We need a throwaway insulin syringe for people who inject themselves at home, often with weak hands and poor eyesight. It has to hold 100 units of U-100, which is 1 mL, with a mark every 2 units and the marks at least 1 mm apart, centre to centre. A full dose should be right within 5%, and a set dose mustn't drift when you let go. A full dose should go in within 5 seconds at 10 N or less, but it should survive a 20 N shove. No more than 0.01 mL may stay behind, because insulin is expensive. The plunger shouldn't come out when somebody overdraws.

The clinics have settled the needle: 29 gauge (0.33 mm) tube to ISO 9626, 12.7 mm showing, and it has to stay put at a 22 N pull. Closed up, the syringe goes into a travel case with slots 130 mm long, 22 mm wide and 15 mm deep. Keep it under 4 g, since it all ends up as medical waste. We sell them ten to a bag, but each one must stay sterile by itself once the bag is open, and still open easily by hand. Sterilising is with ethylene oxide, in a chamber that pulls a vacuum first. The U-100 colour is orange and should be obvious at a glance.

Volume is 50 million a year, and I have about 4 cents to make each one. We're a clean-room plastics moulder, we buy needles in, and nobody assembles by hand. The shop can hold ±0.05 mm on a diameter that matters, no better, and the tool room won't pull steel past a lip of more than 0.05 mm a side in hard plastic.

The designer's answer:

**How long and how thin**

The bore settles most of this syringe, so I start there. Fifty steps of at least 1 mm need a stroke of 50 mm or more, which for 1 mL means a bore of 5.05 mm at most. The other limit is the case. Behind and ahead of the stroke I need about 57 mm for finger room, thumb disc, stopper, needle and covers. That leaves 73 mm of stroke in a 130 mm slot, so the bore can't go below about 4.2 mm. I take 4.7 mm. Its area is 17.35 mm², the stroke is 1000 / 17.35 = 57.6 mm, and the marks stand 1.15 mm apart.

Push force follows from the bore and the needle. The bought cannula has a 0.18 mm bore and is 19.7 mm long. For 1 mL in 5 s, taking insulin as water, laminar flow needs 8 × 0.001 × 0.0197 × 2×10⁻⁷ / (π × 0.00009⁴) = 1.5×10⁵ Pa. That is 1.5 bar, or 2.7 N on the stopper. Losses at the needle's ends add about 1 N, and I estimate 2.6 N of rubber drag. That makes about 6 N.

**Keeping insulin out of the corners**

A detachable needle would let us stock one barrel for several needles. But a tapered tip 7.5 mm long with a 1.5 mm passage already holds 13 mm³, over the 10 mm³ allowed. So the needle is fixed in the barrel's nose. Its rear end stands on a step 0.3 mm beyond the bore's floor, round a 0.25 mm port. The needle's bore holds 0.5 mm³. With the port and the small ring at the floor's corner, about 1 mm³ stays behind.

A throat of 0.42 mm, 1.5 mm long, parts the adhesive from the port. One of 0.35 mm would centre the 0.33 mm needle, but at ±0.05 mm it could come out at 0.30 mm and not take it. At its smallest, 0.37 mm, mine still takes the thickest 29G tube that ISO 9626 allows, 0.351 mm. It doesn't centre the needle, so the machine holds that central and straight until the glue has cured. Above the throat a well opens from 0.5 to 1.2 mm over 5.25 mm. At 22 N the needle's surface in the well carries 22 / (π × 0.33 × 5.25) = 4 MPa. Polypropylene doesn't take glue as moulded, so the nose gets a plasma treatment first, and the joint cures under UV light.

**The barrel**

It is one moulding in clear polypropylene: tube, nose, finger flange and a collar behind the flange. The wall is 0.7 mm at the front and 0.75 mm near the flange. A 20 N shove gives 20 / 17.35 = 1.15 MPa, or 11.5 bar, and less than 5 MPa of hoop stress.

A round flange wide enough for two fingers won't go into a 15 mm slot. I use two tapered wings, 18.4 mm across and 11 mm wide. With 10 N at each tip, the stress beside the tube is 10 × 6.1 / (9.2 × 1.84² / 6) = 12 MPa; polypropylene yields at about 30 MPa.

The metering bore has no draft. Half a degree would change its diameter by 1.2 mm over its 68 mm, and it could neither seal nor measure. So a polished pin forms it, and the melt enters from both sides of the flange so that it doesn't push the pin aside. The tube and the needle cap's seat form in one unsplit bush, and all the steel draws along the axis, so there is no seam where a cap must seal.

The ticks are hairlines in that bush, 0.2 mm wide and 0.03 mm deep, which stays within the tool room's lip limit. Printed ticks would have to be lined up with the bore's floor on every piece; these are fixed to it by the tool. There are 51, and every fifth step has a long one. Numerals are ink, which isn't drawn.

**Stopper and rod**

The stopper is black synthetic polyisoprene rubber, compression moulded, with three ribs of 5.1 mm free diameter. The bore squeezes them by 7.8%. With the ribs at ±0.15 mm and the bore at ±0.05 mm, that stays between 4.0 and 11.4%. The ribs' drag holds the set dose, since the plunger weighs less than 0.01 N.

The rod is white polypropylene. A solid round one of 4.4 mm would be stiffer, but cooling time grows with thickness squared, so it would take several times as long as 1.6 mm webs. At 4 cents that settles it. The stem is a cross, 4.2 mm wide with 1.6 mm webs, from a mould that parts along its length. Webs of 1.2 mm would cool in little more than half the time, but the drawn-out rod would then buckle at 17 N, short of the 20 N shove. A 4.4 mm plate pushes the stopper, and a barbed head snaps into its socket.

For overdrawing I'd like a hard stop. A bead that caught the 4.4 mm plate would have to stand more than 0.15 mm into the bore, and the tool room stops at 0.05 mm. What I can have is a bead just under 0.04 mm high. The stopper's ribs feel it about 4 mm past the last tick; it is a detent and no stop.

**Sterile without a wrapper**

A blister for each syringe adds film, paper and a packing step. The needle needs a guard anyway, so I let that guard seal and add a second cap over the thumb disc. Both are orange, which settles the colour code. They are low-density polyethylene, soft enough to stretch over their seats, and injection moulded with a straight pull.

Each cap is 0.15 mm smaller than its seat. With both sides at ±0.05 mm, the grip runs from 0.05 to 0.25 mm, so every cap starts tight, though the plastic relaxes with time. Flutes and a rim at the closed end help weak fingers to twist and pull.

A cap that sealed completely would keep the gas out, and in the chamber's vacuum the trapped air would push on the plunger cap with 0.1 MPa × 61.5 mm² = 6 N. So each seat has a step, and a ring-shaped gap where the cap's own step stands off it. One groove, 0.3 by 0.1 mm, leads in from the mouth to the ring. Another leaves the ring half a turn away. Gas passes, and germs should settle in the winding way.

**Order of assembly**

Treat and print the barrel. Drop the needle onto its step, hold it central and straight, fill the well and cure it. Snap the stopper onto the rod, oil the bore with silicone and push the plunger home from the rear; its air leaves through the open needle. Then press on the needle cap up to the shoulder and the plunger cap up to the flange. Every move is along one axis, which suits machines. Bag in tens and sterilise.

**Check against the brief**

- Marks: met, every 2 units and 1.15 mm apart, where at least 1 mm is asked. How well clear hairlines read for poor eyes is to be tested.
- Dose within 5%: met at the bore's limits, 2.1% either way. The bore pin must be corrected after the first shots.
- Dose holds, and 10 N in 5 s: about 6 N by calculation; drag to be tested. The needle order must also state the 0.18 mm bore, which gauge and length don't fix: the pressure rises with the fourth power as it narrows.
- 20 N shove: met by barrel and flange, and by the drawn-out rod if the thumb pushes straight. If both ends can tilt, it buckles at π² × 1400 × 10.5 / 79.6² = 23 N, and at less if the thumb drifts sideways; a shove with the thumb off to one side has still to be tested, and if the rod folds, its stem must be made stiffer.
- Left behind: met, about 1 mm³ against 10.
- Overdrawing: missed. The front rib seals for 10 mm past the last tick, then the plunger can come out. A split ring, closed round the stem and fixed in the collar once the plunger is in, must catch the plate between the webs. Its hold has to be worked out, and it costs a part and a machine station.
- Needle: 0.33 mm, 12.7 mm showing, met. The 22 N pull is to be tested, glue on polypropylene being the doubt.
- Case: met, 114.4 mm long, 18.4 mm wide and 12.8 mm deep in a slot of 130 by 22 by 15 mm.
- Mass: met, about 3.2 g against 4 g.
- Sterility and easy opening: to be tested. The grip varies fivefold over the limits, so pull-off force will vary too.
- Colour: met, an orange cap at each end.
- Shop limits: met by the bead and ticks, which are under 0.05 mm, and by the bore, the cap fits and the needle's throat at ±0.05 mm. Whether the adhesive stays out of the port with the throat at its widest, 0.47 mm, has to be tested.
- 4 cents: not costed. The caps as packaging, the thin webs and the moulded ticks serve it, but parts, split ring and machine time must be priced before release.
- 50 million a year: not shown. The number of mould cavities and the pace of the assembly machines, gluing and curing included, have to be worked out.

One more choice: natural rubber can trouble people with a latex allergy, so the stopper is a latex-free synthetic polyisoprene.

The model that follows doesn't yet have the split ring I ask for under overdrawing. It must be in before the syringe is released.

design.py (build123d, millimetres) builds the pieces and their assembly, and ends with product, the parts list, where each made piece names the folder of its shop programs. Its other words: bodies: what moves as one, the first standing still; joins: how the copies of a body hold; joints: a tree, each at 0 in the pose drawn; holds_by: the pair that keeps a setting, or hand, or load; loose: taken away before the rest moves; lifted: off the floor for this move; stops: copies that meet at the end of a range; order: each copy with the way it comes from, and how far; show: about six seconds of the product at work; stands: false if it is held, hung or bolted down; comes_out: pulls right out; yearly: how many are made in a year; spec: the ratings, loads, sizes and flows of such a product; tolerances: datums, sizes and fits that matter, by piece.

FILE: design.py
"""Insulin syringe, 1 mL (100 units), with a fixed 29G needle and a cap on each end."""

from math import acos, degrees, pi, radians, tan

from build123d import *


DRAFT = 0.6
SLOPE = tan(radians(DRAFT))
FACE_SLOPE = 2 * SLOPE  # draft on the faces of the flange and the thumb disc
BLEND = 0.25  # small fillets and lead-ins
FIT_TOL, SEAL_TOL = 0.05, 0.15  # plus or minus: on the bore, the needle's throat, the bands and the caps' mouths; on the stopper's ribs

# Barrel; heights are from the underside of the flange
BORE = 4.7  # it meters the dose, so it has no draft
BARREL_D, BARREL_REAR_D, BORE_LENGTH, SHOULDER = 6.1, 6.2, 71.2, 72.7
FLANGE_SPAN, FLANGE_T, FLANGE_EDGE_R, ROOT_R = 18.4, 1.9, 0.3, 0.6
FLANGE_WIDTH, FLANGE_TIP_R = 11, 2.5
COLLAR_D, COLLAR_END_D, COLLAR_BORE, COLLAR_LENGTH = 9, 8.5, 6.7, 6
BEAD_D, BEAD_Z, BEAD_RAMP, BEAD_R = 4.62, 3, 0.1, 0.1  # a detent for the stopper's ribs, low enough for the bore pin to draw through it
FUNNEL_D = 5.6  # leads the plunger in over the bead
COLLAR_BAND, NOSE_BAND = 2, 2  # stepped bands on which the caps grip and seal
GAS_W, GAS_DEPTH, GAS_ANGLE = 0.3, 0.1, 45  # a winding way under each cap: it passes the sterilising gas and traps germs
NOSE_D, POST_D, NOSE_LENGTH = 4.3, 2.4, 5.8
NOSE_RIB_T, NOSE_RIB_LENGTH = 0.8, 3.5  # four ribs keep the cap square and clear of the point
WELL_D, WELL_FLOOR_D = 1.2, 0.5  # the adhesive's well
THROAT_D, THROAT_LENGTH = 0.42, 1.5  # at its smallest it takes the thickest 29G tube; it parts the adhesive from the port
PORT_D, PORT_LENGTH = 0.25, 0.3  # the needle's butt stands on the step round this port
NOSE_TOP = SHOULDER + NOSE_LENGTH
BUTT = BORE_LENGTH + PORT_LENGTH

# Graduation: a tick every 2 units, a long one every 10; arcs in degrees round the barrel
CAPACITY = 1000
STROKE = CAPACITY / (pi * BORE**2 / 4)
STEPS, LONG_EVERY = 50, 5
TICK_W, TICK_DEPTH = 0.2, 0.03  # the ticks that the dose is read by: hairlines, so the tube is smooth and needs no split mould
TICK_START, SHORT_ARC, LONG_ARC = 155, 60, 85

# Needle: a bought cannula to ISO 9626, 29G
NEEDLE_D, NEEDLE_BORE, NEEDLE_OUT = 0.33, 0.18, 12.7
NEEDLE_LENGTH = round(NOSE_TOP + NEEDLE_OUT - BUTT, 1)
FACETS = [(0, 12), (40, 18), (-40, 18)]  # roll and angle of the lancet point's three bevels

# Stopper; heights are from its rear face
STOPPER_LENGTH, WAIST_D = 6.3, 4.1
SEAL_RIBS = [(0, 1.3), (1.9, 2.9), (5.3, STOPPER_LENGTH)]
SEAL_D, SEAL_R = 5.1, 0.4  # free size; the bore squeezes it 8%
SOCKET_RELIEF = 0.05  # round the rod's head, so that the middle rib can give inward

# Plunger rod; heights are from the thumb disc
HEAD_D, HEAD_TIP_D, HEAD_LAND, HEAD_LENGTH = 2.6, 1.4, 0.6, 2
NECK_D, NECK_LENGTH = 1.8, 2.1
STEM_W, WEB_T = 4.2, 1.6  # thinner webs would buckle under a 20 N shove
PLATE_D, PLATE_T = 4.4, 1  # pushes the stopper; it runs 0.3 clear of the bore and 0.2 clear of the bead
DISC_D, DISC_T, DISC_GAP = 8, 1.2, 7.5  # the gap to the collar is for the fingers
GATE_FLAT = 3.4  # from the axis; it keeps the gate's stub clear of the plunger cap
ROD_LENGTH = DISC_T + DISC_GAP + COLLAR_LENGTH + BORE_LENGTH - STOPPER_LENGTH

# Caps; heights are from the closed end
GRIP = 0.15  # interference that holds and seals each cap
CAP_END_T, CAP_CORNER_R = 1, 0.4
RIM_R, FLARE_W, FLARE_LENGTH, FLARE_R = 0.4, 0.35, 1, 3
NEEDLE_CAP_LENGTH, NEEDLE_CAP_D, NEEDLE_RIM_D, NEEDLE_RIM_T = 24.7, 6, 8, 1.2
PLUNGER_CAP_LENGTH, PLUNGER_CAP_D, PLUNGER_RIM_D, PLUNGER_RIM_T = 17, 10.6, 12.8, 1
FLUTE_R, FLUTE_DEPTH = 0.5, 0.1  # the grip ribs stand between flutes
NEEDLE_FLUTES, NEEDLE_FLUTE_LENGTH = 16, 14.3
PLUNGER_FLUTES, PLUNGER_FLUTE_LENGTH = 24, 9.7

# Heights in the product
FLANGE_Z = PLUNGER_CAP_LENGTH
ZERO_Z = FLANGE_Z + BORE_LENGTH
STOPPER_Z = ZERO_Z - STOPPER_LENGTH
POINT_Z = FLANGE_Z + NOSE_TOP + NEEDLE_OUT
TOP_Z = FLANGE_Z + SHOULDER + NEEDLE_CAP_LENGTH


def corners(*points):
    """The corners of the sketch in hand that lie nearest to these points."""
    return [vertices().sort_by_distance(point)[0] for point in points]


def flange_top(r):
    """The point of the flange's top face at this radius."""
    return r, FLANGE_T - FACE_SLOPE * r


def band_outline(band_d, band_length):
    """Radius and height of a band's corners, from the face that its cap seats on; it steps in by the depth of the gas way."""
    r, step = band_d / 2, (band_length - GAS_W) / 2
    return [(r, 0), (r, step), (r - GAS_DEPTH, step), (r - GAS_DEPTH, band_length)]


def gas_grooves(band_d, band_length, end):
    """Two grooves, half a turn apart: one from under the cap's mouth to the band's step, one from the step to the seat's end."""
    _, _, (r, step), band_end = band_outline(band_d, band_length)
    floor = [(GAS_DEPTH - x, z) for x, z in ((r, step), band_end, end)]
    with BuildPart() as grooves:
        with BuildSketch(Plane.XZ.rotated((0, 0, GAS_ANGLE))):
            Polygon((r, -GAS_DEPTH), (band_d, -GAS_DEPTH), (band_d, step), (r, step), align=None)
            Polygon(*floor, (-band_d, end[1]), (-band_d, step), align=None)
        revolve(axis=Axis.Z, revolution_arc=degrees(GAS_W / r))
    return grooves.part


def make_barrel():
    with BuildPart() as barrel:
        # finger flange: tapered wings with round tips
        tip_x = FLANGE_SPAN / 2 - FLANGE_TIP_R
        normal = Vector(1, 0).rotate(Axis.Z, degrees(acos((FLANGE_WIDTH / 2 - FLANGE_TIP_R) / tip_x)))
        with BuildSketch():
            with BuildLine():
                flank = Line(normal * FLANGE_WIDTH / 2, normal * FLANGE_TIP_R + (tip_x, 0))
                RadiusArc((0, FLANGE_WIDTH / 2), flank @ 0, FLANGE_WIDTH / 2)
                RadiusArc(flank @ 1, (FLANGE_SPAN / 2, 0), FLANGE_TIP_R)
                mirror(about=Plane.XZ)
                mirror(about=Plane.YZ)
            make_face()
        extrude(amount=FLANGE_T)
        with BuildSketch(Plane.XZ):
            Polygon(flange_top(0), flange_top(FLANGE_SPAN), (FLANGE_SPAN, FLANGE_T), align=None)
            Polygon((COLLAR_D / 2, 0), (FLANGE_SPAN, 0), (FLANGE_SPAN, FACE_SLOPE * (FLANGE_SPAN - COLLAR_D / 2)), align=None)
        revolve(axis=Axis.Z, mode=Mode.SUBTRACT)
        sides = faces().filter_by(lambda side: abs(side.normal_at().Z) < 0.5)
        fillet(sides.edges().filter_by(Axis.Z, reverse=True), FLANGE_EDGE_R)

        # collar, tube and nose
        collar_end, root = (COLLAR_END_D / 2, -COLLAR_LENGTH), flange_top(BARREL_REAR_D / 2)
        collar_band = [(r, -z) for r, z in reversed(band_outline(COLLAR_D, COLLAR_BAND))]
        nose_band = [(r, SHOULDER + z) for r, z in band_outline(NOSE_D, NOSE_BAND)]
        collar = collar_end, *collar_band, flange_top(COLLAR_D / 2)
        shoulder, band_end = (BARREL_D / 2, SHOULDER), nose_band[-1]
        post_top = (POST_D / 2 - SLOPE * (NOSE_LENGTH - NOSE_BAND), NOSE_TOP)
        nose = *nose_band, (POST_D / 2, SHOULDER + NOSE_BAND), post_top
        with BuildSketch(Plane.XZ):
            Polygon((0, -COLLAR_LENGTH), *collar, root, shoulder, *nose, (0, NOSE_TOP), align=None)
            chamfer(corners(collar_end, band_end), BLEND)
            fillet(corners(shoulder, post_top), BLEND)
            fillet(corners(root), ROOT_R)
        revolve(axis=Axis.Z)

        # the nose's ribs follow the inside of the cap
        with BuildSketch(Plane.XY.offset(SHOULDER + NOSE_BAND - BLEND)):
            for angle in (0, 90):
                SlotOverall(NOSE_D - 2 * GAS_DEPTH - GRIP, NOSE_RIB_T, rotation=angle)
        extrude(amount=NOSE_RIB_LENGTH, taper=DRAFT)
        rib_ends = faces().filter_by(Plane.XY).group_by(Axis.Z)[-2]
        fillet(rib_ends.edges().filter_by(lambda edge: edge.distance_to((0, 0, edge.center().Z)) > POST_D / 2), BLEND)

        # grooves for the sterilising gas
        with Locations((0, 0, SHOULDER)):
            add(gas_grooves(NOSE_D, NOSE_BAND, (NOSE_D / 2, NOSE_LENGTH)), mode=Mode.SUBTRACT)
        add(gas_grooves(COLLAR_D, COLLAR_BAND, (COLLAR_END_D / 2, COLLAR_LENGTH)), rotation=(0, 180, 0), mode=Mode.SUBTRACT)

        # collar's hollow, funnel, bead and metering bore; the needle's port, seat, throat and well
        hollow, bead, floor = (COLLAR_BORE / 2, 0), (BEAD_D / 2, BEAD_Z), (BORE / 2, BORE_LENGTH)
        seat = (PORT_D / 2, BORE_LENGTH), (PORT_D / 2, BUTT), (THROAT_D / 2, BUTT), (THROAT_D / 2, BUTT + THROAT_LENGTH)
        well = (WELL_FLOOR_D / 2, BUTT + THROAT_LENGTH + BLEND), (WELL_D / 2, NOSE_TOP)
        with BuildSketch(Plane.XZ):
            Polygon((0, -COLLAR_LENGTH), (COLLAR_BORE / 2 + SLOPE * COLLAR_LENGTH, -COLLAR_LENGTH), hollow, (FUNNEL_D / 2, 0),
                    bead, (BORE / 2, BEAD_Z + BEAD_RAMP), floor, *seat, *well, (0, NOSE_TOP), align=None)
            fillet(corners(hollow, floor), BLEND)
            fillet(corners(bead), BEAD_R)
        revolve(axis=Axis.Z, mode=Mode.SUBTRACT)

        # hairline ticks, with zero at the floor of the bore
        taper = (root[0] - shoulder[0]) / (SHOULDER - root[1])
        heights = [BORE_LENGTH - STROKE * i / STEPS for i in range(STEPS + 1)]
        ticks = [(BARREL_D / 2 + taper * (SHOULDER - z), z) for z in heights]
        long_ticks = ticks[::LONG_EVERY]
        for places, arc in ((long_ticks, LONG_ARC), ([t for t in ticks if t not in long_ticks], SHORT_ARC)):
            with BuildSketch(Plane.XZ.rotated((0, 0, TICK_START))), Locations(places):
                Polygon((-TICK_DEPTH, 0), (TICK_DEPTH, -TICK_W), (TICK_DEPTH, TICK_W), align=None)
            revolve(axis=Axis.Z, revolution_arc=arc, mode=Mode.SUBTRACT)
    return barrel.part


def make_needle():
    with BuildPart() as needle:
        with BuildSketch():
            Circle(NEEDLE_D / 2)
            Circle(NEEDLE_BORE / 2, mode=Mode.SUBTRACT)
        extrude(amount=NEEDLE_LENGTH)
        for roll, angle in FACETS:
            facet = Pos(0, NEEDLE_D / 2, NEEDLE_LENGTH) * Rot(0, 0, roll) * Rot(90 - angle, 0, 0)
            split(bisect_by=Plane(facet), keep=Keep.BOTTOM)
    return needle.part


def head_outline(relief=0):
    """Half of the rod's neck and barbed head; with relief round the head, the stopper's socket."""
    top, head_r = NECK_LENGTH + HEAD_LENGTH, HEAD_D / 2 + relief
    return [(0, 0), (NECK_D / 2, 0), (NECK_D / 2, NECK_LENGTH), (head_r, NECK_LENGTH),
            (head_r, NECK_LENGTH + HEAD_LAND), (HEAD_TIP_D / 2 + relief, top), (0, top)]


def make_stopper():
    with BuildPart() as stopper:
        with BuildSketch(Plane.XZ):
            Rectangle(WAIST_D / 2, STOPPER_LENGTH, align=Align.MIN)
            for low, high in SEAL_RIBS:
                with Locations((0, low)):
                    Rectangle(SEAL_D / 2, high - low, align=Align.MIN)
            fillet(vertices().group_by(Axis.X)[-1], SEAL_R)
            Polygon(*head_outline(SOCKET_RELIEF), align=None, mode=Mode.SUBTRACT)
        revolve(axis=Axis.Z)
    return stopper.part


def make_plunger_rod():
    with BuildPart() as rod:
        # thumb disc
        fall = FACE_SLOPE * DISC_D / 2
        with BuildSketch(Plane.XZ):
            Polygon((0, 0), (DISC_D / 2, fall), (DISC_D / 2, DISC_T - fall), (0, DISC_T), align=None)
            fillet(vertices().group_by(Axis.X)[-1], BLEND)
        revolve(axis=Axis.Z)
        split(bisect_by=Plane.YZ.offset(GATE_FLAT), keep=Keep.BOTTOM)

        # cross-shaped stem
        with BuildSketch(Plane.XY.offset(DISC_T / 2)):
            RectangleRounded(STEM_W, WEB_T, BLEND)  # round edges keep the stem within the plate
            RectangleRounded(WEB_T, STEM_W, BLEND)
            fillet(vertices().sort_by_distance((0, 0))[:4], BLEND)
        extrude(amount=ROD_LENGTH - DISC_T / 2)

        # pushing plate, neck and head
        with BuildSketch(Plane.XY.offset(ROD_LENGTH)):
            Circle(PLATE_D / 2)
        extrude(amount=-PLATE_T)
        with BuildSketch(Plane.XZ), Locations((0, ROD_LENGTH)):
            Polygon(*head_outline(), align=None)
        revolve(axis=Axis.Z)
    return rod.part


def cap_outside(length, mouth_d, rim_d, rim_t):
    """Half section of a cap: a rim at the closed end, and a body that narrows toward the mouth."""
    flare_z = rim_t + FLARE_LENGTH
    flare_r = mouth_d / 2 + SLOPE * (length - flare_z)
    rim = (rim_d / 2, 0), (rim_d / 2, rim_t)
    with BuildSketch(Plane.XZ) as section:
        Polygon((0, 0), *rim, (flare_r + FLARE_W, rim_t), (flare_r, flare_z), (mouth_d / 2, length), (0, length), align=None)
        fillet(corners(*rim), RIM_R)
        fillet(corners((flare_r, flare_z)), FLARE_R)
    return section.sketch


def cap_hollow(length, band_d, band_length):
    """Half section of a cap's hollow: a lead-in, a band that grips and seals, and draft beyond it.

    Its sloped step stands off the barrel's, and the ring between the two joins the gas grooves.
    """
    _, (r, step), (inner_r, _), _ = band_outline(band_d - GRIP, band_length)
    band_z, step_z = length - band_length, length - step - GAS_W
    end = (inner_r - SLOPE * (band_z - CAP_END_T), CAP_END_T)
    with BuildSketch(Plane.XZ) as section:
        Polygon((0, CAP_END_T), end, (inner_r, band_z), (inner_r, step_z - BLEND / 2), (r, step_z + BLEND / 2),
                (r, length - BLEND), (r + GRIP, length), (0, length), align=None)
        fillet(corners(end), CAP_CORNER_R)
    return section.sketch


def flute_places(length, mouth_d, count):
    """Axes of the grip flutes: they follow the draft and run out at the mouth, so they draw from the mould."""
    ring = PolarLocations(mouth_d / 2 - FLUTE_DEPTH + FLUTE_R, count)
    return Locations([place * Location((0, 0, length), (0, -DRAFT, 0)) for place in ring])


def make_needle_cap():
    with BuildPart() as cap:
        revolve(cap_outside(NEEDLE_CAP_LENGTH, NEEDLE_CAP_D, NEEDLE_RIM_D, NEEDLE_RIM_T), Axis.Z)
        revolve(cap_hollow(NEEDLE_CAP_LENGTH, NOSE_D, NOSE_BAND), Axis.Z, mode=Mode.SUBTRACT)
        with flute_places(NEEDLE_CAP_LENGTH, NEEDLE_CAP_D, NEEDLE_FLUTES):
            Cylinder(FLUTE_R, 2 * NEEDLE_FLUTE_LENGTH, mode=Mode.SUBTRACT)
    return cap.part


def make_plunger_cap():
    with BuildPart() as cap:
        revolve(cap_outside(PLUNGER_CAP_LENGTH, PLUNGER_CAP_D, PLUNGER_RIM_D, PLUNGER_RIM_T), Axis.Z)
        revolve(cap_hollow(PLUNGER_CAP_LENGTH, COLLAR_D, COLLAR_BAND), Axis.Z, mode=Mode.SUBTRACT)
        with flute_places(PLUNGER_CAP_LENGTH, PLUNGER_CAP_D, PLUNGER_FLUTES):
            Cylinder(FLUTE_R, 2 * PLUNGER_FLUTE_LENGTH, mode=Mode.SUBTRACT)
    return cap.part


def band_fits(band_d, band_length, seat_z, way):
    """Limits for both diameters of a stepped band."""
    places = (band_d / 2, band_length / 3), (band_d / 2 - GAS_DEPTH, band_length * 3 / 4)
    return [{"at": [r, 0, seat_z + way * z], "size": [-FIT_TOL, FIT_TOL]} for r, z in places]


if __name__ == "__main__":
    assembly = Compound(children=[
        Location((0, 0, FLANGE_Z)) * make_barrel(),  # Barrel-1
        Location((0, 0, POINT_Z - NEEDLE_LENGTH)) * make_needle(),  # Needle-1
        Location((0, 0, STOPPER_Z)) * make_stopper(),  # Stopper-1
        Location((0, 0, STOPPER_Z - ROD_LENGTH)) * make_plunger_rod(),  # Plunger rod-1
        Location((0, 0, TOP_Z), (0, 180, 0)) * make_needle_cap(),  # Needle cap-1
        Location((0, 0, 0)) * make_plunger_cap(),  # Plunger cap-1
    ])

UP, DOWN = [0, 0, 1], [0, 0, -1]
ORANGE = "#f52a08 plastic"
PLUNGER_OUT = BORE_LENGTH + COLLAR_LENGTH
NEEDLE_CAP_OFF, PLUNGER_CAP_OFF = 30, PLUNGER_OUT
TWIST = 90
THUMB_N, NEEDLE_PULL_N = 20, 22
THUMB_BAR = round(10 * THUMB_N * STROKE / CAPACITY, 1)

product = {
    "name": "Insulin syringe, 1 mL",
    "yearly": 50_000_000,
    "pieces": {
        "Barrel": {"folder": "barrel", "material": "PP", "finish": "clear"},
        "Needle": {"bought": f"hypodermic cannula ISO 9626, 29G, {NEEDLE_D} x {NEEDLE_LENGTH}, lancet point",
                   "material": "stainless steel 304", "finish": "stainless steel", "grams": 0.01},
        "Stopper": {"folder": "stopper", "material": "rubber IR", "finish": "black rubber"},  # synthetic polyisoprene, latex-free
        "Plunger rod": {"folder": "plunger_rod", "material": "PP", "finish": "white plastic"},
        "Needle cap": {"folder": "needle_cap", "material": "LDPE", "finish": ORANGE},
        "Plunger cap": {"folder": "plunger_cap", "material": "LDPE", "finish": ORANGE},
    },
    "bodies": {
        "barrel": ["Barrel-1", "Needle-1"],
        "plunger": ["Plunger rod-1", "Stopper-1"],
        "needle cap": ["Needle cap-1"],
        "plunger cap": ["Plunger cap-1"],
    },
    "joins": [
        # UV-curing adhesive fills the well of the plasma-treated nose, down to the throat; it isn't drawn
        ["Needle-1", "Barrel-1", "glue"],
        ["Stopper-1", "Plunger rod-1", "snap"],
    ],
    "joints": [
        # each cap sticks on its band by friction, and is twisted and pulled off before use
        {"name": "needle cap", "type": "turn-slide", "on": "barrel", "moves": "needle cap", "at": [0, 0, FLANGE_Z + SHOULDER],
         "axis": UP, "range": [0, NEEDLE_CAP_OFF], "loose": True, "holds_by": ["Needle cap-1", "Barrel-1"]},
        {"name": "plunger cap", "type": "turn-slide", "on": "barrel", "moves": "plunger cap", "at": [0, 0, FLANGE_Z],
         "axis": DOWN, "range": [0, PLUNGER_CAP_OFF], "loose": True, "holds_by": ["Plunger cap-1", "Barrel-1"]},
        # the squeezed ribs hold the dose; the silicone oil that they run on isn't drawn
        # 4 mm past the last tick the ribs meet the bead, a light detent and no stop; the front rib seals for 10 mm, then the plunger comes out
        {"name": "draw", "type": "turn-slide", "on": "barrel", "moves": "plunger", "at": [0, 0, ZERO_Z],
         "axis": DOWN, "range": [0, PLUNGER_OUT], "comes_out": True, "lifted": True, "holds_by": ["Stopper-1", "Barrel-1"]},
    ],
    "stops": [{"joint": "draw.slide", "at": 0, "between": ["Stopper-1", "Barrel-1"]}],
    "order": [
        {"put": ["Barrel-1"]},
        {"put": ["Needle-1"], "from": UP, "travel": 12},
        {"group": "plunger", "steps": [{"put": ["Plunger rod-1"]}, {"put": ["Stopper-1"], "from": UP, "travel": 8}]},
        {"put": ["@plunger"], "from": DOWN, "travel": 82},  # its air leaves through the needle, which is still open
        {"put": ["Needle cap-1"], "from": UP, "travel": 25},
        {"put": ["Plunger cap-1"], "from": DOWN, "travel": 20},
    ],
    "show": [
        {"move": {"plunger cap.slide": PLUNGER_CAP_OFF, "plunger cap.turn": TWIST}, "seconds": 1},
        {"move": {"needle cap.slide": NEEDLE_CAP_OFF, "needle cap.turn": TWIST}, "seconds": 1},
        {"move": {"draw.slide": STROKE}, "seconds": 2},
        {"move": {"draw.slide": 0}, "seconds": 2},
    ],
    "tolerances": {
        "Barrel": {"features": [{"at": [BORE / 2, 0, BORE_LENGTH / 2], "size": [-FIT_TOL, FIT_TOL]},
                                {"at": [THROAT_D / 2, 0, BUTT + THROAT_LENGTH / 2], "size": [-FIT_TOL, FIT_TOL]},
                                *band_fits(NOSE_D, NOSE_BAND, SHOULDER, 1), *band_fits(COLLAR_D, COLLAR_BAND, 0, -1)]},
        "Stopper": {"features": [{"at": [SEAL_D / 2, 0, (low + high) / 2], "size": [-SEAL_TOL, SEAL_TOL]} for low, high in SEAL_RIBS]},
        "Needle cap": {"features": band_fits(NOSE_D - GRIP, NOSE_BAND, NEEDLE_CAP_LENGTH, -1)},
        "Plunger cap": {"features": band_fits(COLLAR_D - GRIP, COLLAR_BAND, PLUNGER_CAP_LENGTH, -1)},
    },
    "stands": False,  # it is held in the hand
    "spec": {
        "size": [FLANGE_SPAN, PLUNGER_RIM_D, TOP_Z],
        "grams": 3.2,
        "loads": [{"joint": "draw.slide", "newtons": THUMB_N}, {"in": "Barrel-1", "bar": THUMB_BAR},
                  {"on": "Needle-1", "newtons": NEEDLE_PULL_N, "way": UP}],
        "flows": [{"of": "water", "bar": THUMB_BAR, "in": [0, 0, ZERO_Z - 1], "out": [0, 0, POINT_Z - 2],
                   "open": {"draw.slide": STROKE}, "bore": NEEDLE_BORE}],
    },
}
